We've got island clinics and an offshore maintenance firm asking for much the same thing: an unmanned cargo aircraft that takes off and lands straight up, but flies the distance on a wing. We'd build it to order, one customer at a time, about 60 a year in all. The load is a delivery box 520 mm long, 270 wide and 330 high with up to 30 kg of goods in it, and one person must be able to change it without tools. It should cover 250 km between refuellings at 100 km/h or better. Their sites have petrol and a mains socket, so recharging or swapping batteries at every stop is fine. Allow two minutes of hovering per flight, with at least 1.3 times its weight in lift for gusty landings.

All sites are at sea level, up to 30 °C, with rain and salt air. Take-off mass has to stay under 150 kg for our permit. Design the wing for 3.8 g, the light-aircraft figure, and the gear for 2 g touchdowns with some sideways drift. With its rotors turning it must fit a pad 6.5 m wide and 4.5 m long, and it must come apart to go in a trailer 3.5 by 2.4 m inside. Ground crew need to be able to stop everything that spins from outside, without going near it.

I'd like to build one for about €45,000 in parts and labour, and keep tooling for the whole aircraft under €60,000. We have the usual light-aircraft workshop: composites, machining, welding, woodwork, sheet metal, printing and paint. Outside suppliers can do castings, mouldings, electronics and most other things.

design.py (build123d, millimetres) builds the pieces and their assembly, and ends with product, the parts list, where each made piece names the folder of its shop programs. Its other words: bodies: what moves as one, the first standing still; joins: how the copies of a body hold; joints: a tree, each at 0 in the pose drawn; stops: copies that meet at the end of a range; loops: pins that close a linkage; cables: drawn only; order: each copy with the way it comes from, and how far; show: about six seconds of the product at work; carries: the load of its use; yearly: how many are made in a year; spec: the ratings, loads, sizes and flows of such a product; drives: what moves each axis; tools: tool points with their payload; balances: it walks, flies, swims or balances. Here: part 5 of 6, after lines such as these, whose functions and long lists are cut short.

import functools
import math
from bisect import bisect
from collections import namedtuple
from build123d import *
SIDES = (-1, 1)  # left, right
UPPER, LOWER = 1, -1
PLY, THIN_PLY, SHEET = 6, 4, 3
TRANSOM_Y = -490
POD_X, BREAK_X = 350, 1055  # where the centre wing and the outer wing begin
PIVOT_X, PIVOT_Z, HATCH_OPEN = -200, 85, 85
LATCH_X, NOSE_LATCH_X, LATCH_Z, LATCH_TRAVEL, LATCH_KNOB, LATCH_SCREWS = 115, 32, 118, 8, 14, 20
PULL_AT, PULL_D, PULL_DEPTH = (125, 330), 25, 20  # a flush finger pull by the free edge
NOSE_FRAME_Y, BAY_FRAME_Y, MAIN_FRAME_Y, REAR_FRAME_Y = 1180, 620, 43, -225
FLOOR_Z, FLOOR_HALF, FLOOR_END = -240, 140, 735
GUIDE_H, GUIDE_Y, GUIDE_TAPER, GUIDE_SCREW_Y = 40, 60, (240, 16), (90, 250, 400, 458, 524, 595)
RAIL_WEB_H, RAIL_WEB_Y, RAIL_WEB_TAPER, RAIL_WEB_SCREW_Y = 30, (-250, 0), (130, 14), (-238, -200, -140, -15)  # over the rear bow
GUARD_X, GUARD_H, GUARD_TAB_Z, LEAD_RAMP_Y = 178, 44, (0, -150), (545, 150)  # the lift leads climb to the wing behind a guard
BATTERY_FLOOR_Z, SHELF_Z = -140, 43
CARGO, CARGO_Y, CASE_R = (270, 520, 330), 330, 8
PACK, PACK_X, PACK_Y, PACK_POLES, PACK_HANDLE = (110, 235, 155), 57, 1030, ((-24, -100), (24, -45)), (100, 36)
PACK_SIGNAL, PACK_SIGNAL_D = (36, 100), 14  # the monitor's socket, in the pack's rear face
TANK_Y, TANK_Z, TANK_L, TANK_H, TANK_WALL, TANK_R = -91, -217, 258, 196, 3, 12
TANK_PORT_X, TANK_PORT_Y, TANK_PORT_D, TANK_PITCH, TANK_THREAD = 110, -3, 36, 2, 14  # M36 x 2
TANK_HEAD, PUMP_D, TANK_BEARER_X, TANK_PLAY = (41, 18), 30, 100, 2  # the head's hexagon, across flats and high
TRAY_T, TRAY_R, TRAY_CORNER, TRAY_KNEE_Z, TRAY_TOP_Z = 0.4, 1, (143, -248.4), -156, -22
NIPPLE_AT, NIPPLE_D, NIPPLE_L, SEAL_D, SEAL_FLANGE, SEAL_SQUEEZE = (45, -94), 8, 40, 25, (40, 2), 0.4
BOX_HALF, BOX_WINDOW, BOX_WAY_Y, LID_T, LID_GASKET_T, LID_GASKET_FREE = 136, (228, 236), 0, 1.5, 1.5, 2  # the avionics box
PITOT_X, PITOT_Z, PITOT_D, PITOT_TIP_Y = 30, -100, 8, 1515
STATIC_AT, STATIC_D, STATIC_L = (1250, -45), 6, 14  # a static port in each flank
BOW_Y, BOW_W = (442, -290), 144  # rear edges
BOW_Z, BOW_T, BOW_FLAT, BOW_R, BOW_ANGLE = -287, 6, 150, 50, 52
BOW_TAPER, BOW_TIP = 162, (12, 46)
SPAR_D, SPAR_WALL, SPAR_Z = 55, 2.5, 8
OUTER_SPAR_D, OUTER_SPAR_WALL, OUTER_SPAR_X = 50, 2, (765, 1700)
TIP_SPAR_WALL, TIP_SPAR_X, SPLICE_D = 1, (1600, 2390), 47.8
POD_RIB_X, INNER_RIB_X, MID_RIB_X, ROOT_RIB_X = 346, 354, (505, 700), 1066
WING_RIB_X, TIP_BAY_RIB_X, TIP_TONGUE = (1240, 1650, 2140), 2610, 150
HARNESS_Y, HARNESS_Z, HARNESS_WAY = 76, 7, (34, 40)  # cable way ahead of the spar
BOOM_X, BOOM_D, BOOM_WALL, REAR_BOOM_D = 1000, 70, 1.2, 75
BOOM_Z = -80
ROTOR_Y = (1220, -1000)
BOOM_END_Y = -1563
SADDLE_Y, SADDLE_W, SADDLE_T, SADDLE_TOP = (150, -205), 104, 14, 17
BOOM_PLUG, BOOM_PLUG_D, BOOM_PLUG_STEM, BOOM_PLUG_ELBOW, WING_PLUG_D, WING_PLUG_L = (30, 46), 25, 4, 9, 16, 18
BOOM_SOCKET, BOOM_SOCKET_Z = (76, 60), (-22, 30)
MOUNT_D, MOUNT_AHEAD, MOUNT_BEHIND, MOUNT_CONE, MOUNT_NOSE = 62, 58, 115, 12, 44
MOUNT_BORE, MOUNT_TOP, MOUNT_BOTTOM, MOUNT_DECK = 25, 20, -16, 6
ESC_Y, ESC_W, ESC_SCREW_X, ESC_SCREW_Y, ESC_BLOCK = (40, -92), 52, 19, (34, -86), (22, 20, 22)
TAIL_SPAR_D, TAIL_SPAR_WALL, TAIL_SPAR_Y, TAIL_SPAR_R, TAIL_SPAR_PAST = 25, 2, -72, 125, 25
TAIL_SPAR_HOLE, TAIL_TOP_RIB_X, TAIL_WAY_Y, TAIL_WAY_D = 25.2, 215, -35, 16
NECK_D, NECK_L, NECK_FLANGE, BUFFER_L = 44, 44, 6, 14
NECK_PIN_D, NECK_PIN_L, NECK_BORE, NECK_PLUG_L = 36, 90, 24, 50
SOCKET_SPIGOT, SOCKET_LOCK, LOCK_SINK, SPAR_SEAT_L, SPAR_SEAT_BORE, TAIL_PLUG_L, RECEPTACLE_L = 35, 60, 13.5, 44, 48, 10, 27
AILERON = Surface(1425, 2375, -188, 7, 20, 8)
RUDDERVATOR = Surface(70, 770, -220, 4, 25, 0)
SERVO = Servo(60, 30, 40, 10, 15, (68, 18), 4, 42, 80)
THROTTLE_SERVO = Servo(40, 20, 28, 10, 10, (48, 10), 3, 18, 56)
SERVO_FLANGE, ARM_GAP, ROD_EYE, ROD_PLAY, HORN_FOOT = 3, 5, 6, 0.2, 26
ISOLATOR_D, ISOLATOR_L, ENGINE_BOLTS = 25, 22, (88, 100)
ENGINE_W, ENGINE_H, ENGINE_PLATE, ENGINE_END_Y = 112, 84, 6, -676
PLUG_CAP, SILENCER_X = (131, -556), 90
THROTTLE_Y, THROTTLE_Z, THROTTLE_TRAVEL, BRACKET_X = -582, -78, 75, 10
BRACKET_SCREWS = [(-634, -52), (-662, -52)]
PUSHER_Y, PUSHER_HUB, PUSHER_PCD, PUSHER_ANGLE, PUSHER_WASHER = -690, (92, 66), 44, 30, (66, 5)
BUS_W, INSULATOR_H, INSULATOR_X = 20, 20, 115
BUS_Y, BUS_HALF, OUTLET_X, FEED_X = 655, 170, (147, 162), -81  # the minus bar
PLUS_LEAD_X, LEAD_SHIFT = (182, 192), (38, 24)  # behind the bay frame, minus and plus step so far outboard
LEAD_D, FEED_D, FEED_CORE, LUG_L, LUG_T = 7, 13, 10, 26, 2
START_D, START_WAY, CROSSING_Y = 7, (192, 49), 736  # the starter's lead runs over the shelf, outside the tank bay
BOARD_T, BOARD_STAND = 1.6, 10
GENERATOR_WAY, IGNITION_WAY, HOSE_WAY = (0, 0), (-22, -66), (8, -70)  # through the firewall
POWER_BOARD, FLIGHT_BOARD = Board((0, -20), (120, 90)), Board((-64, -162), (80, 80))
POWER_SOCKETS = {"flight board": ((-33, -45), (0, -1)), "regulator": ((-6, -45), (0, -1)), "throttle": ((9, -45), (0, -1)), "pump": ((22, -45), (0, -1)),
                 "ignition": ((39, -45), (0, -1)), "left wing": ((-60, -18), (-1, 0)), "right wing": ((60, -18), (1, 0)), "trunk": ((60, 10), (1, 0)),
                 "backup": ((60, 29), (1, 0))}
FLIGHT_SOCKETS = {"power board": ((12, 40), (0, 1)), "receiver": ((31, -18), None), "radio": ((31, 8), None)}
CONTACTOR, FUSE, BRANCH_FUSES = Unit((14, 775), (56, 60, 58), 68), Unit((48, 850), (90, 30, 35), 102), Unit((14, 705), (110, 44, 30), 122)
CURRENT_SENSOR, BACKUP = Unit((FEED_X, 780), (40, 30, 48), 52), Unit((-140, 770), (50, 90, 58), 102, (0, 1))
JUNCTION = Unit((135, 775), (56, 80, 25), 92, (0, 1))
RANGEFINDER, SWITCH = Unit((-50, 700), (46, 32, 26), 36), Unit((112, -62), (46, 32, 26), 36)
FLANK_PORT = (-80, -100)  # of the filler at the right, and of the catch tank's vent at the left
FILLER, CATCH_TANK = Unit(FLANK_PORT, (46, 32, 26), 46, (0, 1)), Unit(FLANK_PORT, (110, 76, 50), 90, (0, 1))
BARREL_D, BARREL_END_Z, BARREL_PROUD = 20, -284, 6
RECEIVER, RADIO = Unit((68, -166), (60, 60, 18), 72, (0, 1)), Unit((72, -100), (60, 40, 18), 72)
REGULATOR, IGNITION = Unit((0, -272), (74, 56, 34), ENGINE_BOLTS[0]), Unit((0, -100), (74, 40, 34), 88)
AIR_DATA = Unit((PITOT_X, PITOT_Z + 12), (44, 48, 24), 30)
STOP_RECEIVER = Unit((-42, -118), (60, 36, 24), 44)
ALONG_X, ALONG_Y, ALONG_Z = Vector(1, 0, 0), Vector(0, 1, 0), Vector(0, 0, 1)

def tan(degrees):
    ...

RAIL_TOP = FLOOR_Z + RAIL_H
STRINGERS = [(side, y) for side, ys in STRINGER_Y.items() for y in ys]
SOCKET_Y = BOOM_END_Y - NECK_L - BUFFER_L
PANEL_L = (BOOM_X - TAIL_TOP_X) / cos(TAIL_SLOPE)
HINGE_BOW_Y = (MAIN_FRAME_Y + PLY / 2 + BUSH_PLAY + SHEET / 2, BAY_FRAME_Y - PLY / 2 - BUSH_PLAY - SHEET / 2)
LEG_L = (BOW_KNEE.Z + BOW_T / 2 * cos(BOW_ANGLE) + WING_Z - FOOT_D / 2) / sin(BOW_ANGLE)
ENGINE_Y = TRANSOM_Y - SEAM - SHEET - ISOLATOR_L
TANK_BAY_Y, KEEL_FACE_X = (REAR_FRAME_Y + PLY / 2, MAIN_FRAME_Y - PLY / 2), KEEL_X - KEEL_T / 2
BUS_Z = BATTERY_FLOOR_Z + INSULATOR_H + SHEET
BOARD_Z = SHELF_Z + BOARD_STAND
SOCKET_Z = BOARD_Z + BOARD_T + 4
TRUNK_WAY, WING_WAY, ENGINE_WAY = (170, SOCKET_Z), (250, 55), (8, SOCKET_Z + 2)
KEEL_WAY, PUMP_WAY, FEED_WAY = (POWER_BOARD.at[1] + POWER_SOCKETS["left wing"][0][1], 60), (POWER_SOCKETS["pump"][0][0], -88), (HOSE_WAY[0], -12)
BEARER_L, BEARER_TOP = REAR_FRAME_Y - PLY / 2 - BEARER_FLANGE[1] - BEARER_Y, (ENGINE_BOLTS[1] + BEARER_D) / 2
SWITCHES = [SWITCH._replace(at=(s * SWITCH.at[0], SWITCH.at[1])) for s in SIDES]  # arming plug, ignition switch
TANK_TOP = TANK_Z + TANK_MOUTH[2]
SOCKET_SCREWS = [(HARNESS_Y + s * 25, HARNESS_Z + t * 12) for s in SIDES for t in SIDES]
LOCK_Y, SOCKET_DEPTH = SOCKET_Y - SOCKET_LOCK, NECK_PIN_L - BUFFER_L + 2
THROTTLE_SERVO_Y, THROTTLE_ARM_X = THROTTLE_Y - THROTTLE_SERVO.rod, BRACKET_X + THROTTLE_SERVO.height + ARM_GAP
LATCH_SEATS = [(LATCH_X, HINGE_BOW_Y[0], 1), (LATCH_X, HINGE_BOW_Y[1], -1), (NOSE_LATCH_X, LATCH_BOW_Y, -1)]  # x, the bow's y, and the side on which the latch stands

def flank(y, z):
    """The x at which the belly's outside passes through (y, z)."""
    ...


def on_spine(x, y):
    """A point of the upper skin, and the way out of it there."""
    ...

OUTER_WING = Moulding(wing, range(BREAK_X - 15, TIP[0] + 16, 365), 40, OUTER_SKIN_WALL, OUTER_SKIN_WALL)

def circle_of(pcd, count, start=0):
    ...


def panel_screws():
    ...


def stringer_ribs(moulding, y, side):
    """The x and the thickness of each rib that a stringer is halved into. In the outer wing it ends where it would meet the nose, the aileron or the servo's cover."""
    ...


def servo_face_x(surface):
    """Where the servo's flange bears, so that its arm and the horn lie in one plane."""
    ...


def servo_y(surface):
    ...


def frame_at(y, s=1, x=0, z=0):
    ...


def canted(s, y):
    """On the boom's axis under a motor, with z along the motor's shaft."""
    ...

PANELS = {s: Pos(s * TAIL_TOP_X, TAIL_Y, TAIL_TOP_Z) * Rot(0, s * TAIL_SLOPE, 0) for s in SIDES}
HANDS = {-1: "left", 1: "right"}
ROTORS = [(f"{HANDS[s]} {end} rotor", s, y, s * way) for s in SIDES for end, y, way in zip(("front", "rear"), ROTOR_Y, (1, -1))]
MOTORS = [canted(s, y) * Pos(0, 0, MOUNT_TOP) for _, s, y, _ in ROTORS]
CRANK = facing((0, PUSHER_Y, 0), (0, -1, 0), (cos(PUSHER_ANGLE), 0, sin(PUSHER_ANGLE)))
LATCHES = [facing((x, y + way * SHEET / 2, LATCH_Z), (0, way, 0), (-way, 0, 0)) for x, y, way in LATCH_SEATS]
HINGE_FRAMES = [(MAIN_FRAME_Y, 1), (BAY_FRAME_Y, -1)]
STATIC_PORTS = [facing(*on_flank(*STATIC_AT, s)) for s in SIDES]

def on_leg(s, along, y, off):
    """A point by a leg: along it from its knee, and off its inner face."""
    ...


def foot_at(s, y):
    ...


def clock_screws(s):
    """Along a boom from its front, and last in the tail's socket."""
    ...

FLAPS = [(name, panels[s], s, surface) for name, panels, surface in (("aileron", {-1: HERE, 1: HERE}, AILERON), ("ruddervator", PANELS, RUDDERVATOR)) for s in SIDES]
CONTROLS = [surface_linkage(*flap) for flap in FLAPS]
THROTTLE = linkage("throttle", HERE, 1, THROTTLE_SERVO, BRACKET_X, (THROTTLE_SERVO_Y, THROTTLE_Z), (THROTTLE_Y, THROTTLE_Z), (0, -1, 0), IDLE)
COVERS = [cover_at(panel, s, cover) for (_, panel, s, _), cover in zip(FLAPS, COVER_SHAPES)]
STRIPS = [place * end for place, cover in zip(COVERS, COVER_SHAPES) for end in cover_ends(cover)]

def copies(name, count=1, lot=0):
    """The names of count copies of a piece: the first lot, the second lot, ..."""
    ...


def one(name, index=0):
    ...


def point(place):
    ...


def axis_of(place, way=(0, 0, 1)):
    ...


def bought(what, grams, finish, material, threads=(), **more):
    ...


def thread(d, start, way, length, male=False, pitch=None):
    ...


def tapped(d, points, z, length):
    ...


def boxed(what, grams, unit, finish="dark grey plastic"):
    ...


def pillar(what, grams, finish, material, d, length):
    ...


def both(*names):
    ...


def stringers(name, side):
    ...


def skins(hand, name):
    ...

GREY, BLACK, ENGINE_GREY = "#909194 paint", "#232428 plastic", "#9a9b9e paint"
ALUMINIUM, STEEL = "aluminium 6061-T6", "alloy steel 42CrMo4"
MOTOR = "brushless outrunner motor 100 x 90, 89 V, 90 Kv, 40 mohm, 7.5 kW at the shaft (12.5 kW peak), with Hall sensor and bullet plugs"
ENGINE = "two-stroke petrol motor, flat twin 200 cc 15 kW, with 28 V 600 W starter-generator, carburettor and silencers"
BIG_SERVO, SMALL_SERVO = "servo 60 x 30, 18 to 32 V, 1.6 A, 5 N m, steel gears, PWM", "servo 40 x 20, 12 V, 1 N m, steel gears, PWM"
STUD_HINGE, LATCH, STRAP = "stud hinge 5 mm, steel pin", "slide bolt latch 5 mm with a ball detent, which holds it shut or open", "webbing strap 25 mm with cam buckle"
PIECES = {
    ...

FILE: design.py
    "Motor circlip": bought(MOTOR, 0.5, "blackened steel", "spring steel"),
    "Speed controller": bought("potted speed controller 24S 220 A, opto-coupled PWM, keyed sockets", 500, BLACK, ALUMINIUM),
    **{name.capitalize(): bought(f"carbon rotor 36 x 14 in, {'anticlockwise' if spin > 0 else 'clockwise'}, tips raked {'forward' if spin == s else 'back'}", 220, BLACK, "carbon fibre") for name, s, _, spin in ROTORS},
    "Engine": bought(ENGINE, 5300, ENGINE_GREY, "aluminium A380", [thread(4, (BRACKET_X - SHEET, y, z), (-1, 0, 0), 10) for y, z in BRACKET_SCREWS]),
    "Crankshaft": bought(ENGINE, 1650, ENGINE_GREY, STEEL, tapped(5, circle_of(PUSHER_PCD, 6), 0, -11)),
    "Throttle": bought(ENGINE, 20, "steel", "stainless steel 304", tapped(3, [(THROTTLE_SERVO.arm, 0)], THROTTLE_ARM_X, SHEET)),
    "Silencer": bought(ENGINE, 350, ENGINE_GREY, "stainless steel 304"),
    "Pusher": bought("carbon pusher propeller 22 x 20 in", 550, ENGINE_GREY, "carbon fibre"),
    "Isolator": bought("silicone isolator 25 x 22, M6 male and female", 30, "dark grey rubber", "silicone",
                       [thread(6, (0, 0, 0), (0, 0, -1), 15, male=True)] + tapped(6, [(0, 0)], ISOLATOR_L, -10)),
    "Servo": bought(BIG_SERVO, 185, BLACK, ALUMINIUM),
    "Servo arm": bought(BIG_SERVO, 15, "aluminium", STEEL, tapped(3, [(SERVO.arm, 0)], SERVO.height + ARM_GAP, SHEET)),
    "Throttle servo": bought(SMALL_SERVO, 62, BLACK, ALUMINIUM),
    "Throttle servo arm": bought(SMALL_SERVO, 8, "aluminium", STEEL, tapped(3, [(THROTTLE_SERVO.arm, 0)], THROTTLE_SERVO.height + ARM_GAP, SHEET)),
    "Pushrod": bought(f"pushrod M4 with two ball links, {SERVO.rod} mm", 14, "steel", STEEL),
    "Throttle rod": bought(f"pushrod M4 with two ball links, {THROTTLE_SERVO.rod} mm", 12, "steel", STEEL),
    **{name: bought(STUD_HINGE, 2, GREY, "PA6-GF30") for name in ("Hinge fork", "Hinge eye")},
    "Latch body": bought(LATCH, 16, "aluminium", ALUMINIUM),
    "Latch bolt": bought(LATCH, 8, GREY, "stainless steel 304"),
    "Latch shutter": bought("rubber washer 26 x 7.2 x 1.5", 1, GREY.replace("paint", "rubber"), "rubber EPDM"),
    "Finger pull": bought("flush finger pull for a 25 mm hole", 4, GREY, "PA6"),
    "Foot": bought("rubber skid shoe for 34 x 6 bar", 22, GREY.replace("paint", "rubber"), "rubber EPDM"),

    "Lift pack": bought("lithium polymer battery pack 12S 44 V 32 Ah 15C (30C peak), 8.5 mohm, with protection, handle, two keyed touch-safe sockets, "
                        "and a monitor that reports cell voltages, charge and two thermistors on isolated CAN", 7500, "#2b4a7a plastic", "PC"),
    "Backup battery": boxed("hard-cased lithium battery pack 6S 22 V 3 Ah 30C, with protection, thermistor, charger, main switch, an outlet fused 10 A and a start outlet fused 50 A",
                            480, BACKUP, "#2b4a7a plastic"),
    "Main fuse": boxed("fuse 500 A 125 V in its lidded holder", 130, FUSE),
    "Branch fuse block": boxed("lidded distribution block 500 A with four fuses 150 A 125 V and a sense tap fused 1 A", 260, BRANCH_FUSES),
    "Contactor": boxed("DC contactor 500 A with precharge and terminal cover, coil 18 to 32 V with economiser", 430, CONTACTOR),
    "Current sensor": boxed("current and voltage sensor 800 A 125 V, isolated CAN", 90, CURRENT_SENSOR),
    "Junction box": boxed("junction box with terminal strip and 2 A sensor fuse, 28 V 15 A", 70, JUNCTION),
    "Arming plug": boxed("arming switch with removable plug, 28 V 5 A", 45, SWITCH, "red plastic"),
    "Ignition switch": boxed("guarded toggle switch 28 V 5 A", 45, SWITCH, "red plastic"),
    "Rangefinder": boxed("laser rangefinder 100 m, 12 V, CAN", 50, RANGEFINDER),
    "Regulator": boxed("potted starter-generator controller 28 V 600 W, CAN", 320, REGULATOR, "aluminium"),
    "Ignition box": bought("potted twin CDI ignition 12 V, with speed and head temperature inputs, CAN with 120 ohm terminator", 240, ENGINE_GREY, ALUMINIUM),
    "Air data unit": boxed("air data sensor 12 V, CAN with 120 ohm terminator", 40, AIR_DATA),
    "Satellite receiver": boxed("satellite receiver with compass and patch antenna, 5 V", 60, RECEIVER),
    "Radio": boxed("telemetry radio with antenna, 5 V 1 W", 110, RADIO),
    "Stop receiver": boxed("stop receiver 868 MHz, -100 dBm, with antenna, coded to a 10 mW handheld stop, 18 to 32 V, two latching relays 28 V 5 A that open only on command",
                           80, STOP_RECEIVER),
    "Pitot tube": bought("pitot tube 8 mm", 30, "steel", "stainless steel 304"),
    "Static port": bought("flanged static port 6 mm", 1, GREY, ALUMINIUM),
    "Filler": boxed("dry-break fuelling coupling 8 mm for petrol, with cap and earthing stud", 90, FILLER, "black plastic"),
    "Fuel pickup": bought("screw-in tank module M36 x 2 with FKM seal: petrol pump 12 V, strainer, shut-off valve, level probe, "
                          "roll-over vent on a riser, keyed plug and three dry-break hose couplings", 260, BLACK, "acetal (POM)", [thread(TANK_PORT_D, (0, 0, 0), (0, 0, -1), TANK_THREAD, male=True, pitch=TANK_PITCH)]),
    "Catch tank": boxed("petrol expansion and catch tank 0.35 l, fed at its bottom, with a standpipe vent", 90, CATCH_TANK, "black plastic"),

    "Flank seal": bought("angled rubber grommet for a 20 mm tube in a 25 mm hole, flange 40", 3, GREY.replace("paint", "rubber"), "rubber FKM"),
    "Drain nipple": bought("flanged hose nipple 8 mm", 4, "aluminium", ALUMINIUM),
    "Bay grommet": bought("rubber grommet for a 12 mm hole in a 6 mm panel", 1, "black rubber", "rubber FKM"),
    "Boom socket": bought("blind-mate junction socket, 4 x 150 A and 11 x 5 A floating contacts, brass inserts M4", 190, BLACK, "PA6-GF30",
                          [thread(4, (SADDLE_W / 2, y - HARNESS_Y, z), (-1, 0, 0), 9) for y, z in SOCKET_SCREWS]),
    "Boom plug": bought("blind-mate plug with moulded-in leads, 4 x 150 A and 7 x 5 A contacts", 70, BLACK, "PA6-GF30"),
    "Wing plug": bought("keyed plug 16 mm, 4 contacts", 12, BLACK, "PA6-GF30"),
    "Tail plug": bought("keyed plug 24 mm, 4 contacts", 10, BLACK, "PA6-GF30"),
    "Tail receptacle": bought("keyed receptacle 24 mm, 4 contacts", 14, BLACK, "PA6-GF30"),
    "Tail grommet": bought("rubber grommet for a 10 mm hole", 1, "black rubber", "silicone"),
    **{name: bought("rubber grommet for a 20 mm hole", 2, "black rubber", "silicone") for name in ("Round grommet", "Keel grommet", "Wall grommet", "Frame grommet")},
    "Hose grommet": bought("rubber grommet for a 12 mm hole", 1, "black rubber", "rubber FKM"),
    "Lug": bought("ring lug 16 mm2, M5", 8, "tin", "copper"),
    "Feed lug": bought("ring lug 50 mm2, M6", 18, "tin", "copper"),
    "Insulator": pillar("bus bar insulator 20 x 20, brass inserts M5", 14, "red plastic", "PA6-GF30", 5, INSULATOR_H),
    "Board damper": pillar("rubber damper 7 x 10, M3", 1, "black rubber", "silicone", 3, BOARD_STAND),
    **{f"{name} strap": bought(f"{STRAP}, {length} m", grams, "black fabric", "fabric", flexible=True) for name, length, grams in (("Tank", 1, 45), ("Cargo", 2, 70), ("Pack", 1, 45))},
    "Delivery module": bought("empty delivery box 520 x 270 x 330, with two sunk grips", 1200, "#d9772b plastic", "PP"),
}

# ---------------------------------------------------------------- bodies, joints and drives

HATCH = ["Left hatch panel-1", "Right hatch panel-1", "Hatch keel-1", "Rear hatch bow-1", "Front hatch bow-1", "Latch bow-1", "Rear hinge bow-1", "Front hinge bow-1"]
LATCH_NAMES = ["rear latch", "front latch", "nose latch"]


def flap_pieces(k):
    """Web, ribs and skins of the k-th control surface."""
    if k < 2:
        return one("Aileron web", k), [one("Inner aileron rib", k), one("Aileron horn", k), one("Outer aileron rib", k)], skins(HANDS[SIDES[k]], "aileron")
    ribs = copies("Ruddervator rib", 2, k - 2)
    return one("Ruddervator web", k - 2), [ribs[0], one("Ruddervator horn", k - 2), ribs[1]], [one(f"{side} ruddervator skin", k - 2) for side in ("Upper", "Lower")]


def hinge(name, on, place, travel=None, **more):
    return {"name": name, "type": "hinge", "on": on, "moves": name, "at": point(place), "axis": axis_of(place), **({"range": list(travel)} if travel else {}), **more}


bodies = {"frame": [], "hatch": HATCH + copies("Latch body", 3) + copies("Latch screw", 6) + ["Finger pull-1"]}
joints = [hinge("hatch", "frame", frame_at(HINGE_BOW_Y[0], 1, PIVOT_X, PIVOT_Z), (0, HATCH_OPEN), after=dict.fromkeys(LATCH_NAMES, LATCH_TRAVEL), holds_by="hand")]
loops, drives = [], []

# Each latch clicks open and stays so; one finger in the pull then lifts the hatch
for k, name in enumerate(LATCH_NAMES):
    bodies[name] = [one("Latch bolt", k), one("Latch shutter", k)]
    joints += [{"name": name, "type": "slide", "on": "hatch", "moves": name, "at": point(LATCHES[k]), "axis": axis_of(LATCHES[k]), "range": [0, LATCH_TRAVEL],
                "holds_by": [one("Latch body", k), one("Latch bolt", k)]}]

# At the 132 kg of this build with full load and fuel, hover takes 14.6 N m and 138 A a motor, and the peak lifts 1.5 times the weight. It takes 207 A and 70 V,
# and packs at 89 V sag to 76 V under it. With the cant, 40 N more on one diagonal and less on the other give 23 N m of yaw within the rating, and 160 N give 90 N m
for k, (name, *_) in enumerate(ROTORS):
    bodies[name] = [one("Motor bell", k), one("Motor circlip", k), one(name.capitalize()), one("Rotor plate", k), *copies("Rotor screw", 4, k)]
    joints += [hinge(name, "frame", MOTORS[k])]
    drives += [{"joint": name, "by": [one("Motor stator", k), one("Motor bell", k)], "rated": 16.5, "peak": 22, "speed": 5400 * 6}]

bodies["pusher"] = ["Crankshaft-1", "Pusher-1", "Pusher plate-1", *copies("Pusher screw", 6)]
joints += [hinge("pusher", "frame", CRANK)]
drives += [{"joint": "pusher", "by": ["Engine-1", "Crankshaft-1"], "rated": 19, "peak": 21, "speed": 7500 * 6}]

for k, link in enumerate(CONTROLS + [THROTTLE]):
    if link is THROTTLE:
        moving, parts, travel, torque, speed = ["Throttle-1"], ("Throttle servo-1", "Throttle servo arm-1", "Throttle rod-1"), (0, THROTTLE_TRAVEL), 1, 400
    else:
        web, ribs, covers = flap_pieces(k)
        moving, parts, torque, speed = [web, *ribs, *covers, *copies("Hinge eye", 4, k)], [one(name, k) for name in ("Servo", "Servo arm", "Pushrod")], 5, 300
        travel = [way * FLAPS[k][3].throw for way in SIDES]
    arm, rod = f"{link.name} servo", f"{link.name} rod"
    bodies |= {link.name: moving + [one("Horn pin", k)], arm: [parts[1], one("Arm pin", k)], rod: [parts[2]]}
    joints += [hinge(arm, "frame", link.arm, travel), hinge(rod, arm, link.pins[0]), hinge(link.name, "frame", link.pivot, travel)]
    loops += [{"between": [rod, link.name], "at": point(link.pins[1]), "axis": axis_of(link.pins[1])}]
    drives += [{"joint": arm, "by": list(parts[:2]), "rated": torque, "peak": 1.2 * torque, "speed": speed}]

# ---------------------------------------------------------------- joins and order of assembly

# Glue is structural epoxy; on rubber, the pitot tube and the firewall's seam it is an elastic adhesive, and round the tank bay it is topped with fuel-tank sealant
# Centre wing, outer wings and tail are bonded in jigs that hold ribs, carriers and sockets; the tail's has two master pins at the booms' spacing
# Every screw without a lock nut goes in with medium threadlocker, for which there is no join
joins = []
UP, DOWN, FORE, AFT = (0, 0, 1), (0, 0, -1), (0, 1, 0), (0, -1, 0)


def join(how, first, *others):
    joins.extend([first, other, how] for other in others)


def put(names, way, travel, glue=()):
    """A step of the order; what it puts is bonded to the copies in glue."""
    names = [names] if isinstance(names, str) else list(names)
    for name in names:
        join("glue", name, *glue)
    return {"put": names, "from": list(way), "travel": travel}


def group(name, steps, way, travel):
    return [{"group": name, "steps": steps}, put(f"@{name}", way, travel)]


def first(*names):
    return {"put": list(names)}


def strapped(straps, load):
    """Straps are buckled round their load; they are threaded through the floor before the belly goes on, and stay there"""
    for strap in straps:
        join("tie", strap, load)
    return {"put": straps, "in_place": "tied"}


def units(*names):
    return [one(name) for name in names]


def outward(s):
    return s, 0, 0


def avionics_shelf():
    walls = units(*both("avionics wall"))
    join("glue", "Avionics rim-1", *walls, "Main frame-1", "Rear frame-1")
    return [first("Shelf-1"), put(copies("Flange nut", 16)[12:], DOWN, 10, ["Shelf-1"]), put(copies("Board damper", 8), UP, 30), put(copies("Damper screw", 8), DOWN, 20),
            put("Bay grommet-1", UP, 20), put(walls, UP, 20, ["Shelf-1"]), put("Wall grommet-1", outward(-1), 20), put(copies("Wall grommet", 3)[1:], outward(1), 20),
            *group("avionics rim", [first("Avionics rim-1"), put(copies("Lid nut", 8), DOWN, 10, ["Avionics rim-1"])], UP, 20)]


def engine_bulkhead():
    ring = [first("Firewall-1"), put("Firewall ring-1", FORE, 20, ["Firewall-1"]), put(copies("Ring screw", 4), FORE, 20)]
    return [first("Rear frame-1"), put(copies("Bearer bush", 2), AFT, 20, ["Rear frame-1"]), put(copies("Mount nut", 8), FORE, 10, ["Rear frame-1"]),
            put(["Frame grommet-1", "Bay grommet-2"], AFT, 20), put(copies("Upper bearer", 2), AFT, 30), put(copies("Bearer washer", 2), FORE, 10),
            put(copies("Bearer screw", 2), FORE, 30), put(copies("Mount web", 2), AFT, 30), put(copies("Mount screw", 8), AFT, 14), *group("firewall", ring, AFT, 30),
            put(copies("Isolator", 4), AFT, 30), put(copies("Isolator nut", 2), FORE, 14)]


def keel(k, s):
    steps = [first(one("Keel", k)), put(one("Keel collar", k), outward(s), 20, [one("Keel", k)]), put(copies("Collar screw", 4, k), outward(-s), 20),
             put(one("Keel grommet", k), outward(s), 20)]
    join("glue", one("Keel", k), "Main frame-1")
    return group(f"{HANDS[s]} keel", steps, AFT, 30)


def power_deck():
    lugs, screws, nuts = [copies(small, 4) + [one(large)] for small, large in (("Lug", "Feed lug"), ("Lug screw", "Feed screw"), ("Lug nut", "Feed nut"))]
    return [first("Battery floor-1"), put(["Half frame-1", *copies("Flange nut", 12)], DOWN, 20, ["Battery floor-1"]), put(copies("Insulator", 2), UP, 30),
            put(copies("Insulator screw", 2), DOWN, 20), *group("minus bar", [first("Minus bar-1"), put(lugs, UP, 20), put(screws, UP, 20), put(nuts, DOWN, 20)], UP, 30),
            put(copies("Bar screw", 2), UP, 20)]


def equipment():
    """All of it goes in through the hatch of the finished pod, and comes out the same way."""
    sideways = [{"put": [name], "path": [[0, 0, 10], [-math.copysign(60, unit.at[0]), 0, 0], [0, 0, 300]]} for name, unit in (("Backup battery-1", BACKUP), ("Junction box-1", JUNCTION))]
    switches = [{"put": [name], "path": [[-s * 34, 0, 0], [0, 0, 66], [-s * 50, 0, 0], [0, -200, 0], [0, 0, 250]]} for s, name in zip(SIDES, units("Arming plug", "Ignition switch"))]
    return [*switches, {"put": copies("Switch screw", 4), "path": [[0, -400, 0], [0, 0, 300]]}, *sideways,
            put(units("Main fuse", "Contactor", "Branch fuse block", "Current sensor"), UP, 300),
            put("Regulator-1", UP, 100), put(copies("Ear screw", 12) + copies("Engine bay screw", 2), UP, 20)]


def avionics():
    """In service the lid is tilted out through the hatch."""
    return [{"put": ["Power board-1"], "path": [[0, 0, 3], [0, -14, 0], [0, 0, 100]]}, put(units("Flight board", "Satellite receiver", "Radio"), UP, 100),
            put(copies("Ear screw", 16)[12:] + copies("Board screw", 8), UP, 40), put("Lid gasket-1", UP, 60, ["Avionics rim-1"]), put("Avionics lid-1", UP, 60),
            put(copies("Lid screw", 8), UP, 20)]


def fuel_system():
    """Only the flank seals are bonded in. In service the panel is unscrewed and turned edgewise out through the hatch, the straps and couplings behind it are undone,
    and the tank follows by the way it came; filler and catch tank then lie open."""
    steps, screws = [], len(panel_screws())
    for k, (s, name) in enumerate(zip(SIDES, ("Catch tank", "Filler"))):
        steps += [*[{"put": names, "path": [[-s * 150, 0, 0], [0, CARGO_Y, 0], [0, 0, 320]]} for names in (units(name), copies(f"{name} screw", 2))],
                  put(one("Flank seal", k), outward(s), 40, [one(both("belly")[k])])]
    return steps + [{"group": "tank", "steps": [first("Tank-1"), put("Fuel pickup-1", UP, 190)]}, {"put": ["@tank"], "path": [[0, CARGO_Y - TANK_Y, 0], [0, 0, 400]]},
                    strapped(copies("Tank strap", 2), "Tank-1"), *[{"put": [name], "path": [[0, 10, 0], [0, 0, 400]]} for name in units("Panel gasket", "Tank panel")],
                    put(copies("Panel screw", screws), FORE, 10)]


def pod_frame():
    track, spars = ["Cargo floor-1", *copies("Rail", 2)], units("Main spar", "Rear spar")
    guides, guards, webs = copies("Cargo guide", 2), copies("Lead guard", 2), copies("Rail web", 2)
    web_screws = [copies("Rail web screw", len(RAIL_WEB_SCREW_Y), k) for k in (0, 1)]  # the first of each lies behind the rear frame, and goes in after it
    bulkhead = [first("Main frame-1"), put(copies("Panel nut", len(panel_screws())), AFT, 10, ["Main frame-1"])]
    join("glue", "Main frame-1", *track)
    join("glue", "Tank tray-1", *copies("Keel", 2))
    join("glue", "Shelf-1", "Main frame-1", "Rear frame-1", *copies("Keel", 2))
    join("glue", "Rear frame-1", *track, *webs, *copies("Keel", 2))
    join("glue", "Battery floor-1", "Bay frame-1", "Nose frame-1")
    join("glue", "Main spar-1", *copies("Keel collar", 2))
    return [
        first("Cargo floor-1"), put(copies("Rail", 2), UP, 30, ["Cargo floor-1"]), *group("main bulkhead", bulkhead, FORE, 780),
        *[step for k, s in enumerate(SIDES) for step in (put(guides[k], UP, 50, [track[0], one("Rail", k)]), put(copies("Guide screw", len(GUIDE_SCREW_Y), k), outward(s), 20))],
        *[step for k, s in enumerate(SIDES) for step in (put(webs[k], UP, 50, [track[0], one("Rail", k)]), put(web_screws[k][1:], outward(s), 20))],
        put(guards, FORE, 20, ["Main frame-1"]), put(copies("Tank bearer", 2), UP, 30, track[:1]), *[step for k, s in enumerate(SIDES) for step in keel(k, s)],
        *group("tank tray", [first("Tank tray-1"), put("Drain nipple-1", DOWN, 20, ["Tank tray-1"])], AFT, 320),
        *group("avionics shelf", avionics_shelf(), AFT, 280), *group("engine bulkhead", engine_bulkhead(), AFT, 60),
        *[put(web_screws[k][0], outward(s), 20) for k, s in enumerate(SIDES)],
        put("Bay frame-1", FORE, 180, track + guides + guards), put("Rangefinder-1", UP, 60), put(copies("Floor screw", 2), DOWN, 20), *group("power deck", power_deck(), FORE, 180),
        *group("nose bulkhead", [first("Nose frame-1"), put(units("Air data unit", "Stop receiver"), FORE, 30),
                                  put(copies("Air data screw", 2) + copies("Stop receiver screw", 2), AFT, 20)], FORE, 30),
        *[put(one(name, k), outward(s), 60, ["Bay frame-1", "Nose frame-1", *under]) for k, s in enumerate(SIDES)
          for name, under in (("Longeron", []), ("Deck longeron", [one("Longeron", k)]))],
        put("Keelson-1", DOWN, 200, units(*[f"{name} frame" for name in ("Rear", "Main", "Bay", "Half", "Nose")])), put(spars, outward(1), 2 * BREAK_X, copies("Keel", 2)),
        *[put(one("Pod rib", k), outward(s), 730, spars + units("Main frame", "Rear frame")) for k, s in enumerate(SIDES)]]


def centre_wing(k, s):
    spars, inner, outer, collar = units("Main spar", "Rear spar"), one("Inner boom rib", k), one("Outer boom rib", k), one("Lock collar", k)
    screws = [copies("Saddle screw", 4, 2 * k + t) for t in (0, 1)][::s]
    carrier = [first(inner), put(collar, outward(-s), 20), put(copies("Collar screw", 4, 2 + k), outward(s), 20), put(copies("Saddle", 2, k), outward(s), 30),
               put(screws[0], outward(-s), 20), put(outer, outward(s), 30), put(screws[1], outward(s), 20), put(one("Saddle dowel", k), DOWN, 30)]
    for rib in (inner, outer):
        join("glue", rib, *spars)
    join("glue", collar, spars[0])
    join("press", one("Saddle dowel", k), one("Saddle", 2 * k + 1))
    ribs, strip = [one(name, k) for name in ("Inner rib", "Fillet rib", "Mid rib")], one("Centre nose strip", k)
    (above, below), (upper, lower) = [[one(name, k) for name in stringers("centre", side)] for side in (UPPER, LOWER)], skins(HANDS[s], "centre")
    under = ribs + [inner, outer]
    return [*[put(rib, outward(s), 730, spars) for rib in ribs], *group(f"{HANDS[s]} boom carrier", carrier, outward(s), 150), put(above, UP, 60, ribs + [inner]),
            put(below, DOWN, 60, ribs), put(strip, FORE, 100, under), put(lower, DOWN, 100, under + below + [strip]), put(upper, UP, 100, under + above + [strip, lower]),
            put(one("Boom socket", k), DOWN, 80), put(copies("Socket screw", 4, k), outward(s), 20)]


def hatch_hinges():
    steps = []
    for k, (bow, (_, way)) in enumerate(zip(units("Rear hinge bow", "Front hinge bow"), HINGE_FRAMES)):
        bay, back = (0, way, 0), (0, -way, 0)
        steps += [put(bow, bay, 30), put(one("Pivot bush", k), bay, 20), put([one("Pivot screw", k), one("Stop screw", k)], bay, 30),
                  put([one("Hinge washer", k + n) for n in (0, 2)], back, 14), put([one("Hinge nut", k + n) for n in (0, 2)], back, 14)]
    return steps


def pod_backing(k):
    return units("Nose frame", "Bay frame", "Main frame", "Rear frame", "Firewall", "Firewall ring") + [one("Pod rib", k)]


def bellies():
    join("glue", "Left belly-1", "Right belly-1")
    return [step for k, belly in enumerate(units(*both("belly"))) for step in (put(belly, DOWN, 320, pod_backing(k) + [one("Longeron", k), "Half frame-1", "Keelson-1"]),
                                                                              put(one("Static port", k), axis_of(STATIC_PORTS[k]), 20, [belly]))]


def decks():
    join("glue", "Left deck-1", "Right deck-1")
    return [put("Coaming-1", UP, 60, units("Bay frame", "Main frame", "Rear frame")), put("Gasket-1", UP, 60, ["Coaming-1"]),
            *[put(f"{hand} deck-1", UP, 220, pod_backing(k) + [one("Deck longeron", k), "Coaming-1", f"{hand} belly-1"]) for k, hand in enumerate(("Left", "Right"))],
            put([*copies("Round grommet", 2), "Hose grommet-1", "Ignition box-1"], AFT, 20), put(copies("Ignition screw", 2), AFT, 20),
            put(copies("Vent pipe", 2), AFT, 260, ["Rear frame-1"]), put("Pitot tube-1", FORE, 330, ["Air data unit-1"])]


def landing_gear():
    steps = [put(copies("Gear spacer", 8), DOWN, 50), put(copies("Gear bush", 8), DOWN, 30), put(copies("Landing bow", 2), DOWN, 30), put(copies("Gear bush", 8, 1), DOWN, 20),
             put(copies("Gear washer", 8), DOWN, 10), put(copies("Gear screw", 8), DOWN, 80)]
    return steps + [put(one("Foot", k), axis_of(foot_at(SIDES[k % 2], 0), (1, 0, 0)), 30, [one("Landing bow", k // 2)]) for k in range(4)]


def engine():
    right = outward(1)
    return [first(*units("Engine", "Crankshaft", "Throttle"), *copies("Silencer", 2)), put("Servo bracket-1", DOWN, 40), put(copies("Bracket screw", 2), right, 20),
            put(units("Throttle servo", "Throttle servo arm"), right, 40), put(copies("Throttle servo screw", 4), right, 14), put("Throttle rod-1", right, 14),
            put([one("Arm pin", 4), one("Horn pin", 4)], right, 14)]


def clocked(k, s, *numbers):
    return [put(one("Clocking screw", 5 * k + n), axis_of(clock_screws(s)[n]), 20) for n in numbers]


def boom(k, s):
    tube, rear_tube, front, rear, neck = one(both("boom")[k]), one(both("rear boom")[k]), *[one(name, k) for name in ("Front mount", "Rear mount", "Tail neck")]
    steps = [first(tube), put(one("Boom plug", k), outward(-s), 70, [tube]), put(front, FORE, 100, [tube]), put(rear, AFT, 100, [tube]), put(rear_tube, AFT, 100, [rear]),
             put(neck, AFT, 70, [rear_tube]), *clocked(k, s, 0, 1, 2, 3), put(one("Tail plug", k), AFT, 20, [neck]), put(one("Neck ring", k), AFT, 120)]
    for m in (2 * k, 2 * k + 1):
        up = Vector(axis_of(MOTORS[m]))
        steps += [put([one(name, m) for name in ("Motor stator", "Motor windings", "Motor bell", "Motor circlip")] + copies("Motor bearing", 2, m), up, 30), put(copies("Motor screw", 4, m), -up, 60),
                  put(one("Speed controller", m), -up, 40), put(copies("Controller screw", 4, m), -up, 40)]
    for saddle, cap in zip(copies("Saddle", 2, k), copies("Saddle cap", 2, k)):
        join("clamp", tube, saddle, cap)
    return [*group(f"{HANDS[s]} boom", steps, DOWN, 80), put(copies("Saddle cap", 2, k), DOWN, 50), put(copies("Cap screw", 4, k), DOWN, 40)]


def servo(k, out):
    return [put([one("Servo", k), one("Servo arm", k)], out, 60), put(copies("Servo screw", 4, k), out, 20)]


def lower_skin(k, skin, way, travel, glue):
    """It goes on with the two strips that take the servo's cover."""
    join("glue", skin, *glue)
    return group(f"{CONTROLS[k].name} skin", [first(skin), put(copies("Cover strip", 2, k), -Vector(way), 20, [skin])], way, travel)


def servo_cover(k):
    screws = [put(copies("Cover screw", 2, n), axis_of(STRIPS[n]), 10) for n in (2 * k, 2 * k + 1)]
    return [put(one(f"{CONTROLS[k].name.capitalize()} servo cover"), axis_of(COVERS[k]), 40), *screws]


def flap(k, fixed_web):
    """A control surface, built aside and hung on its hinges, and its rod."""
    name, panel, s, _ = FLAPS[k]
    web, ribs, (upper, lower) = flap_pieces(k)
    out, up = axis_of(panel, outward(s)), Vector(axis_of(panel))
    for fork, eye in zip(copies("Hinge fork", 4, k), copies("Hinge eye", 4, k)):
        join("glue", fork, fixed_web)
        join("glue", eye, web)
    parts = [first(web), put(ribs, AFT, 30, [web]), put(lower, -up, 70, [web, *ribs]), put(upper, up, 40, [web, *ribs, lower])]
    return [put(copies("Hinge fork", 4, k) + copies("Hinge eye", 4, k), AFT, 30), *group(f"{HANDS[s]} {name}", parts, AFT, 140), put(one("Pushrod", k), out, 20),
            put([one("Arm pin", k), one("Horn pin", k)], out, 14)]


def outer_wing(k, s):
    spar, tip_spar, web, out = one("Outer spar", k), one("Tip spar", k), one("Wing web", k), outward(s)
    ribs = [one(f"{name} rib", k) for name in ("Root", "First wing", "Second wing", "Third wing", "Wing servo", "Fifth wing", "Sixth wing")]
    slid = [put(rib, out, TIP_SPAR_X[1] - ROOT_RIB_X + 20, [spar if n < 3 else tip_spar]) for n, rib in enumerate(ribs)]
    upper, lower = skins(HANDS[s], "wing")
    tip_web, tip_bay, tip, strip = [one(name, k) for name in ("Tip web", "Seventh wing rib", "Tip rib", "Wing nose strip")]
    (above, below), under = [[one(name, k) for name in stringers("wing", side)] for side in (UPPER, LOWER)], ribs + [web, tip_web, tip_bay, tip, strip]
    for name, (side, y) in zip(above + below, STRINGERS):
        join("glue", name, *(ribs + [tip_bay])[:len(stringer_ribs(OUTER_WING, y, side))])
    join("glue", web, ribs[-1])
    steps = [first(spar), put(one("Lock plug", k), outward(-s), 200, [spar]), put(tip_spar, out, 120, [spar]), slid[0], put(one("Wing plug", k), out, 50, ribs[:1]), slid[1], put(one("Drag tube", k), outward(-s), 330, ribs[:2]), *slid[2:5], *servo(k, out), slid[5],
             put(web, out, 30, ribs[2:6]), slid[6], put(tip_web, out, TIP_TONGUE + 20, [tip_spar]), put(tip_bay, UP, 70, [tip_web]), put(tip, out, 30, [tip_web]),
             put(above, UP, 50), put(below, DOWN, 50), put(strip, FORE, 40, ribs + [tip_bay]),
             *lower_skin(k, lower, DOWN, 80, under + below), put(upper, UP, 80, under + above + [lower]), *servo_cover(k), *flap(k, web)]
    return [*group(f"{HANDS[s]} wing", steps, out, 320), {"put": [one("Wing lock screw", k)], "path": [[0, -26, 0], [0, 0, -120]]}]


def tail_socket(k, s):
    tube, nose = one("Socket tube", k), one("Socket nose", k)
    join("weld", one("Fin", k), tube)
    return [first(tube), put(one("Fin", k), DOWN, 30), put(one("Spar seat", k), FORE, 160, [tube]), put(nose, FORE, 50, [tube]), *clocked(k, s, 4),
            put(one("Tail receptacle", k), FORE, 120, [nose]), put(one("Socket cap", k), AFT, 30, [tube]),
            put(one("Tail grommet", k), axis_of(PANELS[s], outward(-s)), 20)]


def tail_unit():
    spar, top_ribs, tops = "Tail spar-1", [one("Tail rib", n) for n in (6, 7)], units("Upper tail top skin", "Lower tail top skin")
    join("glue", spar, *top_ribs)
    top_frame = top_ribs + ["Tail top nose strip-1"]
    steps = [first(spar), {"put": top_ribs, "along": spar}, put(top_frame[-1], FORE, 30, top_ribs), put(tops[1], DOWN, 40, top_frame), put(tops[0], UP, 40, top_frame + tops[1:])]
    for k, s in enumerate(SIDES):
        out, up = axis_of(PANELS[s], outward(s)), Vector(axis_of(PANELS[s]))
        ribs, servo_rib, web = copies("Tail rib", 3, k), one("Tail servo rib", k), one("Tail web", k)
        upper, lower = skins(HANDS[s], "tail")
        under = ribs + [servo_rib, web, one("Tail nose strip", k)]
        join("glue", spar, one("Spar seat", k))
        steps += [put(ribs[0], out, PANEL_L, [spar]), put(servo_rib, out, PANEL_L, [spar]), *servo(2 + k, out), put(web, out, 30, [ribs[0], servo_rib]),
                  put(ribs[1], out, 130, [spar, web]), put(ribs[2], out, 80, [spar]), put(under[-1], FORE, 30, ribs + [servo_rib]),
                  *group(f"{HANDS[s]} tail socket", tail_socket(k, s), out, 70), *lower_skin(2 + k, lower, -up, 60, under), put(upper, up, 60, under + [lower]),
                  *servo_cover(2 + k), *flap(2 + k, web)]
    return [*group("tail", steps, AFT, 110), put(copies("Tail lock screw", 2), DOWN, 30)]


def hatch():
    join("glue", "Hatch keel-1", *HATCH[6:])
    latches = [[put([one("Latch body", k), one("Latch bolt", k)], (0, way, 0), 20), put(copies("Latch screw", 2, k), (0, way, 0), 40),
                put(one("Latch shutter", k), UP, 30, [one("Latch bolt", k)])] for k, (*_, way) in enumerate(LATCH_SEATS)]
    frame = [first("Hatch keel-1"), put(HATCH[3:6], DOWN, 60, ["Hatch keel-1"])]
    return [*latches[0], *latches[1], *group("hatch frame", frame, UP, 80), *latches[2], put(HATCH[:2], UP, 80, HATCH[2:]),
            put("Finger pull-1", on_spine(*PULL_AT)[1], 30, HATCH[1:2])]


def rotor(m):
    up = axis_of(MOTORS[m])
    return [put(one(ROTORS[m][0].capitalize()), up, 30), put(one("Rotor plate", m), up, 20), put(copies("Rotor screw", 4, m), up, 40)]


order = [
    *pod_frame(), *bellies(), *fuel_system(), *avionics(), *hatch_hinges(), *decks(),
    *[step for k, s in enumerate(SIDES) for step in centre_wing(k, s)], *landing_gear(), *equipment(),
    *group("engine", engine(), AFT, 40), put(copies("Engine washer", 4), AFT, 14), put(copies("Engine screw", 4), AFT, 20),
    *[step for k, s in enumerate(SIDES) for step in boom(k, s)], *tail_unit(), *[step for k, s in enumerate(SIDES) for step in outer_wing(k, s)],
    *[{"put": [pack], "path": [[0, 0, 70], [0, -220, 0], [0, 0, 260]]} for pack in copies("Lift pack", 2)],
    *[strapped([one("Pack strap", k)], one("Lift pack", k)) for k in (0, 1)],
    put("Delivery module-1", UP, 420), strapped(copies("Cargo strap", 2), "Delivery module-1"), *hatch(),
    *[step for m in range(len(ROTORS)) for step in rotor(m)], put("Pusher-1", AFT, 40), put("Pusher plate-1", AFT, 20), put(copies("Pusher screw", 6), AFT, 90),
]

# ---------------------------------------------------------------- cables

def lead(d, colour, *corners, sheath="rubber"):
    """A cable in straight runs, with a bend of 3.2 diameters at each corner."""
    corners = [Vector(corner) for corner in corners]
    ways = [(b - a).normalized() for a, b in zip(corners, corners[1:])]
    through = [(corners[0], ways[0])]
    for corner, before, after in zip(corners[1:], ways, ways[1:]):
        reach = 3.2 * d * tan(before.get_angle(after) / 2)
        through += [(corner - before * reach, before), (corner + after * reach, after)]
    through += [(corners[-1], ways[-1])]
    return {"d": d, "finish": f"{colour} {sheath}", "through": [["frame", point(at), list(way)] for at, way in through]}


def arch(d, colour, start, end, z):
    """A cable that leaves and arrives upright, and crosses at the height z."""
    return lead(d, colour, start, (*start[:2], z), (*end[:2], z), end)


def top_of(unit, floor_z, dx=0, dy=0):
    return unit.at[0] + dx, unit.at[1] + dy, floor_z + unit.size[2]


def socket_of(board, sockets, name):
    (x, y), way = sockets[name]
    return board.at[0] + x, board.at[1] + y, SOCKET_Z if way else BOARD_Z + BOARD_T + 7


def lift_supply():
    floor, feed_z = BATTERY_FLOOR_Z, BUS_Z + FEED_CORE / 2 + 2
    poles = [(s * PACK_X + x, PACK_Y + y, floor + PACK[2] + 10) for s in SIDES for x, y in PACK_POLES]
    over, shunt_y, half = poles[0][2] + 44, CURRENT_SENSOR.at[1], CURRENT_SENSOR.size[1] / 2
    links = [lead(FEED_D, "red", *[(CONTACTOR.at[0], unit.at[1] + way * unit.size[1] / 2, floor + 18) for unit, way in zip(pair, SIDES)])
             for pair in ((FUSE, CONTACTOR), (CONTACTOR, BRANCH_FUSES))]
    return [arch(FEED_D, "red", poles[1], poles[2], over), arch(FEED_D, "red", poles[3], top_of(FUSE, floor, 33), over), *links,
            lead(FEED_D, "black", poles[0], (*poles[0][:2], over), (FEED_X, shunt_y + 60, over), (FEED_X, shunt_y + 60, feed_z), (FEED_X, shunt_y + half, feed_z)),
            lead(FEED_D, "black", (FEED_X, shunt_y - half, feed_z), (FEED_X, BUS_Y + LUG_L, feed_z))]


def to_boom_socket(s, y, z):
    """The end of a lead in the centre wing, with the slack that lets the socket drop out."""
    return [(s * x, y + bow, z) for x, bow in ((MID_RIB_X[1] + 25, 0), (MID_RIB_X[1] + 115, 85), (MID_RIB_X[1] + 205, 0), (BOOM_X + SADDLE_W / 2 - BOOM_SOCKET[0], 0))]


def from_boom_plug(s, dx, dy, dz, way):
    """In from the plug's stem at the height dz over the boom's axis, and off along the boom."""
    return [(s * BOOM_X + x, HARNESS_Y + y, BOOM_Z + dz) for x, y in ((s * (BOOM_PLUG_STEM - BOOM_D / 2), dy), (dx, dy), (dx, way * 60))]


def lift_leads(s):
    """From minus bar and branch fuses to the boom's socket, and from its plug to both controllers and their motors."""
    lug_z, low, (block_x, block_y) = BUS_Z + LEAD_D / 2 + 2, BATTERY_FLOOR_Z + 12, BRANCH_FUSES.at
    found = []
    for minus_x, plus_x, t in zip(OUTLET_X, PLUS_LEAD_X, SIDES):
        out_y, wing_y = block_y + t * 12, HARNESS_Y + t * 6
        from_fuse = [(block_x + s * BRANCH_FUSES.size[0] / 2, out_y, low), (s * 112, out_y, low), (s * 150, out_y, lug_z), (s * plus_x, out_y, lug_z)]
        for (colour, start, x, level), shift in zip((("black", [(s * minus_x, BUS_Y - LUG_L, lug_z)], minus_x, -4), ("red", from_fuse, plus_x, 8)), LEAD_SHIFT):
            behind_guard = [(s * (x + shift), y, z) for y, z in zip((LEAD_RAMP_Y[0] + 22, *LEAD_RAMP_Y, wing_y), (lug_z, lug_z, level, level))]
            found += [lead(LEAD_D, colour, *start, (s * x, BAY_FRAME_Y - 8, lug_z), *behind_guard, *to_boom_socket(s, wing_y, level))]
    for y, way in zip(ROTOR_Y, (1, -1)):
        at_motor = lambda *offset: (canted(s, y) * Pos(*offset)).position
        # The waves in the tube give 50 of slack, so that a controller is plugged in before it goes up against its mount
        for d, colour, dx, dy, dz in ((LEAD_D, "red", -4, 4.5, -5), (LEAD_D, "black", 4, 4.5, -5), (3, "grey", 9.5, 1.6, 3)):
            waves = [(s * BOOM_X + dx, y - way * (200 + 55 * k), BOOM_Z + dz + 20 * (-1) ** k * (0 < k < 7)) for k in range(7, -1, -1)]
            found += [lead(d, colour, *from_boom_plug(s, dx, way * dy, dx, way), *waves, *[at_motor(min(dx, 4), -way * gap, dz) for gap in (MOUNT_BEHIND + 20, ESC_BLOCK[1] / 2)])]
        for d, colour, dx, dy in ((5, "red", 42.5, -6), (5, "blue", 42.5, 0), (5, "black", 42.5, 6), (3, "grey", 40, 14)):
            found += [lead(d, colour, *[at_motor(-s * x, dy, z) for x, z in ((dx, MOUNT_TOP), (dx, MOUNT_BOTTOM - 12), (ESC_W / 2, MOUNT_BOTTOM - 12))])]
    return found


def servo_leads(s):
    x, (board_x, y, z) = s * BOOM_X, socket_of(POWER_BOARD, POWER_SOCKETS, f"{HANDS[s]} wing")
    way_x, way_z, case_y = s * WING_WAY[0], WING_WAY[1], servo_y(AILERON) + 28
    trunk = lead(6, "grey", (board_x, y, z), (s * 150, y, z), (s * 190, *KEEL_WAY), (way_x, *KEEL_WAY), (way_x, 10, way_z), (way_x, HARNESS_Y, way_z),
                 (s * 320, HARNESS_Y, HARNESS_Z + 13), *to_boom_socket(s, HARNESS_Y, HARNESS_Z + 13))
    bay, under = WING_RIB_X[1], SPAR_Z - OUTER_SPAR_D / 2 - 3.5
    wing_lead = lead(4, "grey", (s * (ROOT_RIB_X + PLY / 2 + WING_PLUG_L), HARNESS_Y, HARNESS_Z), (s * (bay + 30), HARNESS_Y, HARNESS_Z), (s * (bay + 50), 36, -5),
                     (s * (bay + 64), 10, under), (s * (bay + 78), -10, under), (s * (bay + 92), -36, -5), (s * (bay + 125), case_y, AILERON.servo_z), (s * (servo_face_x(AILERON) - SERVO.depth), case_y, AILERON.servo_z))
    over_block = ESC_BLOCK[2] + MOUNT_BOTTOM + 3.5
    boom_lead = lead(4, "grey", *from_boom_plug(s, -9.7, 0, -9.7, -1), (x - 9.7, SADDLE_Y[1], BOOM_Z + over_block), (x - 9.7, ROTOR_Y[1] + 200, BOOM_Z + over_block),
                     *[(x, ROTOR_Y[1] + t * MOUNT_BEHIND, BOOM_Z + over_block) for t in (1, -1)], (x, BOOM_END_Y + NECK_PLUG_L, BOOM_Z),
                     (x, BOOM_END_Y - NECK_L - NECK_PIN_L + TAIL_PLUG_L, BOOM_Z))
    face, case_y, over = servo_face_x(RUDDERVATOR) + SERVO.height, servo_y(RUDDERVATOR) + 32, TAIL_SPAR_D / 2 + 4
    in_panel = [(PANEL_L, TAIL_WAY_Y, 0), (face + 170, TAIL_WAY_Y, 0), (face + 130, TAIL_SPAR_Y + 16, over), (face + 90, TAIL_SPAR_Y - 16, over), (face + 50, case_y, 0), (face, case_y, 0)]
    tail_lead = lead(4, "grey", (x, SOCKET_Y - SOCKET_DEPTH - RECEPTACLE_L, BOOM_Z), *[(PANELS[s] * Pos(s * u, v, w)).position for u, v, w in in_panel])
    return [trunk, wing_lead, boom_lead, tail_lead]

def avionics_leads():
    """What is fixed on the battery floor stays under the way by which the packs come out."""
    floor, (jx, jy) = BATTERY_FLOOR_Z, JUNCTION.at
    trunk, backup, link = [socket_of(POWER_BOARD, POWER_SOCKETS, name) for name in ("trunk", "backup", "flight board")]
    end, level, across = socket_of(FLIGHT_BOARD, FLIGHT_SOCKETS, "power board"), floor + JUNCTION.size[2] / 2, (CROSSING_Y, floor + 50)
    trunk_x, backup_x = TRUNK_WAY[0] + 5, TRUNK_WAY[0] - 5

    def from_nose(x, z, behind, lane):
        return lead(4, "grey", (x, NOSE_FRAME_Y + PLY / 2, z), (x, NOSE_FRAME_Y - behind, z), (lane, NOSE_FRAME_Y - behind, z), (lane, jy + 175, z), (lane, jy + 95, level),
                    (lane, jy + JUNCTION.size[1] / 2, level))

    def through_wall(y, dy, x):
        return [(POWER_BOARD.size[0] / 2 + 22, y, SOCKET_Z), *[(at, BOX_WAY_Y + dy, SOCKET_Z) for at in (BOX_HALF - 20, x)]]

    def from_pack(s, behind, lane, drop):
        x, y, z = s * PACK_X + PACK_SIGNAL[0], PACK_Y - PACK[1] / 2, floor + PACK_SIGNAL[1]
        return lead(4, "grey", (x, y + 8, z), (x, y - 14, z), (x, y - behind, z - drop), (jx + lane, y - behind, z - drop), (jx + lane, jy + 30, z - drop), top_of(JUNCTION, floor, lane, 30))

    return [from_pack(-1, 44, -14, 18), from_pack(1, 30, 14, 0), arch(3, "red", top_of(BRANCH_FUSES, floor, -40), top_of(CURRENT_SENSOR, floor, -12, -8), floor + 64),
            lead(7, "grey", trunk, *through_wall(trunk[1], -3, trunk_x), (trunk_x, BAY_FRAME_Y + 70, SOCKET_Z), (jx, jy + 15, -30), top_of(JUNCTION, floor, 0, 15)),
            lead(5, "red", (BACKUP.at[0] + BACKUP.size[0] / 2, *across), (150, *across), (backup_x, BAY_FRAME_Y + 45, SOCKET_Z), *through_wall(backup[1], 3.5, backup_x)[::-1], backup),
            lead(6, "grey", link, (link[0], link[1] - 14, SOCKET_Z), (end[0], end[1] + 14, SOCKET_Z), end),
            *[arch(3, "grey", socket_of(FLIGHT_BOARD, FLIGHT_SOCKETS, name), top_of(unit, SHELF_Z, -20), SHELF_Z + 34) for name, unit in (("receiver", RECEIVER), ("radio", RADIO))],
            lead(4, "grey", (jx - JUNCTION.size[0] / 2, jy, level), (CONTACTOR.at[0] + CONTACTOR.size[0] / 2, jy, level)),
            arch(3, "grey", top_of(JUNCTION, floor, -14, -22), top_of(CURRENT_SENSOR, floor, 0, -8), floor + 64),
            arch(4, "grey", (jx, jy, floor), top_of(RANGEFINDER, FLOOR_Z), floor - 40),
            from_nose(PITOT_X, AIR_DATA.at[1] + 16, 19, jx - 11), from_nose(*SWITCHES[0].at, 22, jx - 3), from_nose(*SWITCHES[1].at, 12, jx + 5),
            from_nose(*STOP_RECEIVER.at, 14, jx - 19)]


def static_hoses():
    ends = [(PITOT_X + s * AIR_DATA.size[0] / 2, NOSE_FRAME_Y + 15, AIR_DATA.at[1]) for s in SIDES]
    return [lead(4, "white", *[(port * Pos(0, 0, -STATIC_L - more)).position for more in (0, 20)], Vector(end) + ALONG_X * s * 18, end, sheath="silicone")
            for s, port, end in zip(SIDES, STATIC_PORTS, ends)]


def engine_leads():
    """Inside the firewall there is only low voltage; the ignition box and its plug leads lie outside, in the open air."""
    drop, (way_x, way_z), ry = REAR_FRAME_Y - PLY / 2 - 9, IGNITION_WAY, REGULATOR.at[1]
    regulator, throttle, pump, ignition = [socket_of(POWER_BOARD, POWER_SOCKETS, name) for name in ("regulator", "throttle", "pump", "ignition")]
    box_y, box_z, box_top = ENGINE_Y + ISOLATOR_L - IGNITION.size[2] / 2, IGNITION.at[1] + 8, IGNITION.at[1] + IGNITION.size[1] / 2

    def to_firewall(x, dx):
        return [(x, drop + 60, ENGINE_WAY[1]), (x, drop, ENGINE_WAY[1]), (x, drop - 10, 25), (x + 12, drop - 10, 0), (x + 12, drop - 10, way_z), (x + 12, drop - 70, way_z),
                (way_x + dx, TRANSOM_Y + 80, way_z)]

    servo_at, (start_x, start_z), start_at = (BRACKET_X - THROTTLE_SERVO.depth, THROTTLE_SERVO_Y - 10, THROTTLE_Z), START_WAY, BATTERY_FLOOR_Z + 41
    module, low = (TANK_PORT_X + TANK_HEAD[0] / 2, TANK_PORT_Y - 4), TANK_TOP + 3
    found = [lead(5, "red", regulator, (regulator[0], -130, SOCKET_Z), *[(ENGINE_WAY[0] - 4.7, y, ENGINE_WAY[1]) for y in (-190, ry + REGULATOR.size[1] / 2)]),
             lead(4, "grey", pump, (*PUMP_WAY, SOCKET_Z), (*PUMP_WAY, 12), (188, -45, 12), (188, -45, low), (188, module[1], low), (*module, low)),
             lead(START_D, "red", (BACKUP.at[0] + BACKUP.size[0] / 2, CROSSING_Y, start_at), (175, CROSSING_Y, start_at), (start_x + 4, BAY_FRAME_Y + 35, 28),
                  (start_x + 4, BAY_FRAME_Y - 40, 28), (start_x, BAY_FRAME_Y - 140, start_z), (start_x, drop - 12, start_z), (150, ry + 6, 88), (100, ry, 88), (65, ry, 76),
                  (REGULATOR.size[0] / 2, ry, 76)),
             lead(4, "grey", throttle, *to_firewall(ENGINE_WAY[0] + 0.3, -3), (way_x - 3, ENGINE_Y - 14, way_z), (-42, ENGINE_Y - 45, THROTTLE_Z), (-42, *servo_at[1:]), servo_at, sheath="silicone"),
             lead(4, "grey", ignition, (ignition[0], ignition[1] - 8, SOCKET_Z), (29, ignition[1] - 40, SOCKET_Z + 2), *to_firewall(ENGINE_WAY[0] + 4.8, 3), (way_x + 3, box_y, way_z),
                  (way_x + 3, box_y, box_top), sheath="silicone"),
             lead(6, "black", (0, ENGINE_Y, 0), (0, TRANSOM_Y + 70, 0), (-20, ry - 94, 0), (-20, ry - 14, 0), (-20, ry - 14, BEARER_TOP), sheath="silicone"),
             lead(4, "grey", (28, ENGINE_Y - 36, -ENGINE_H / 2), (28, ENGINE_Y - 36, box_z), (28, box_y - IGNITION.size[2] / 2, box_z), sheath="silicone")]
    for s in SIDES:
        found += [lead(5, "orange", (s * IGNITION.size[0] / 2, box_y - 8, box_z), (s * PLUG_CAP[0], box_y - 8, box_top), (s * PLUG_CAP[0], PLUG_CAP[1] + 7, box_top), sheath="silicone")]
    return found


def fuel_hoses():
    """Filler to tank; tank to carburettor; the tank's vent, over its roof to the catch tank, which takes 0.35 l (25 K of warming) and gives it back as the tank empties.
    The catch tank's vent and the tray's drain are tied down the rear legs, and end by the feet, 0.45 m from the engine."""
    x, y, z, (port_y, port_z) = TANK_PORT_X + TANK_HEAD[0] / 2, TANK_PORT_Y, TANK_TOP + 11, FLANK_PORT
    filler_x, catch_x = [KEEL_FACE_X - unit.size[2] / 2 for unit in (FILLER, CATCH_TANK)]
    (hose_x, hose_z), over, leg_y, outlet = HOSE_WAY, FEED_WAY[1], BOW_Y[1] + BOW_TIP[0] + 6, flank(*FLANK_PORT) + 2 * BARREL_PROUD
    catch_y, catch_z, under_bow = port_y + CATCH_TANK.size[0] / 2, port_z - CATCH_TANK.size[1] / 2 + 8, BOW_Z - BOW_T - 7
    return [lead(10, "yellow", (filler_x, port_y + FILLER.size[0] / 2, port_z), (filler_x, y + 7, port_z), (filler_x, y + 7, z), (x, y + 7, z)),
            lead(6, "yellow", (x, y - 2, z + 1), (177, y - 2, z + 1), (177, -55, z + 1), (177, -100, over), (hose_x, -175, over), (hose_x, TRANSOM_Y + 100, over),
                 (hose_x, TRANSOM_Y + 35, hose_z), (hose_x, THROTTLE_Y + 18, hose_z)),
            lead(5, "yellow", (x, y - 9, z + 1), (166, y - 9, z + 1), (166, -42, z + 1), (166, -70, over), (-catch_x, -70, over), (-catch_x, catch_y + 30, -50),
                 (-catch_x, catch_y + 30, catch_z), (-catch_x, catch_y, catch_z)),
            lead(6, "black", (-outlet, port_y, port_z), (-outlet - 25, port_y, port_z), (-outlet - 17, port_y - 15, port_z - 44), (-flank(-190, -225) - 14, -190, -225),
                 *[on_leg(-1, along, leg_y, BOW_T + 4) for along in (30, LEG_L - 40)]),
            lead(8, "black", (*NIPPLE_AT, TRAY_CORNER[1] - NIPPLE_L), (*NIPPLE_AT, under_bow - 16), (NIPPLE_AT[0], leg_y, under_bow - 18), (BOW_FLAT, leg_y, under_bow - 20),
                 *[on_leg(1, along, leg_y, -5) for along in (60, LEG_L - 40)])]


CABLES = lift_supply() + avionics_leads() + static_hoses() + engine_leads() + fuel_hoses() + [cable for s in SIDES for cable in lift_leads(s) + servo_leads(s)]

ROTOR_NAMES = [(name, spin) for name, _, _, spin in ROTORS]
SERVOS = [f"{link.name} servo" for link in CONTROLS]

product = {
    "name": "ZAI VT120 VTOL fixed-wing cargo drone",
    "yearly": 60,
    "pieces": PIECES,
    "bodies": bodies,
    "joins": joins,
    "joints": joints,
    "loops": loops,
    "stops": [{"joint": "hatch", "at": HATCH_OPEN, "between": ["Rear hinge bow-1", "Stop screw-1"]}],
    "drives": drives,
    "tools": [{"on": "Cargo floor-1", "at": point((0, CARGO_Y, RAIL_TOP)), "payload_kg": 30}],
    "carries": [{"on": copies("Rail", 2), "newtons": 300}],
    "balances": True,
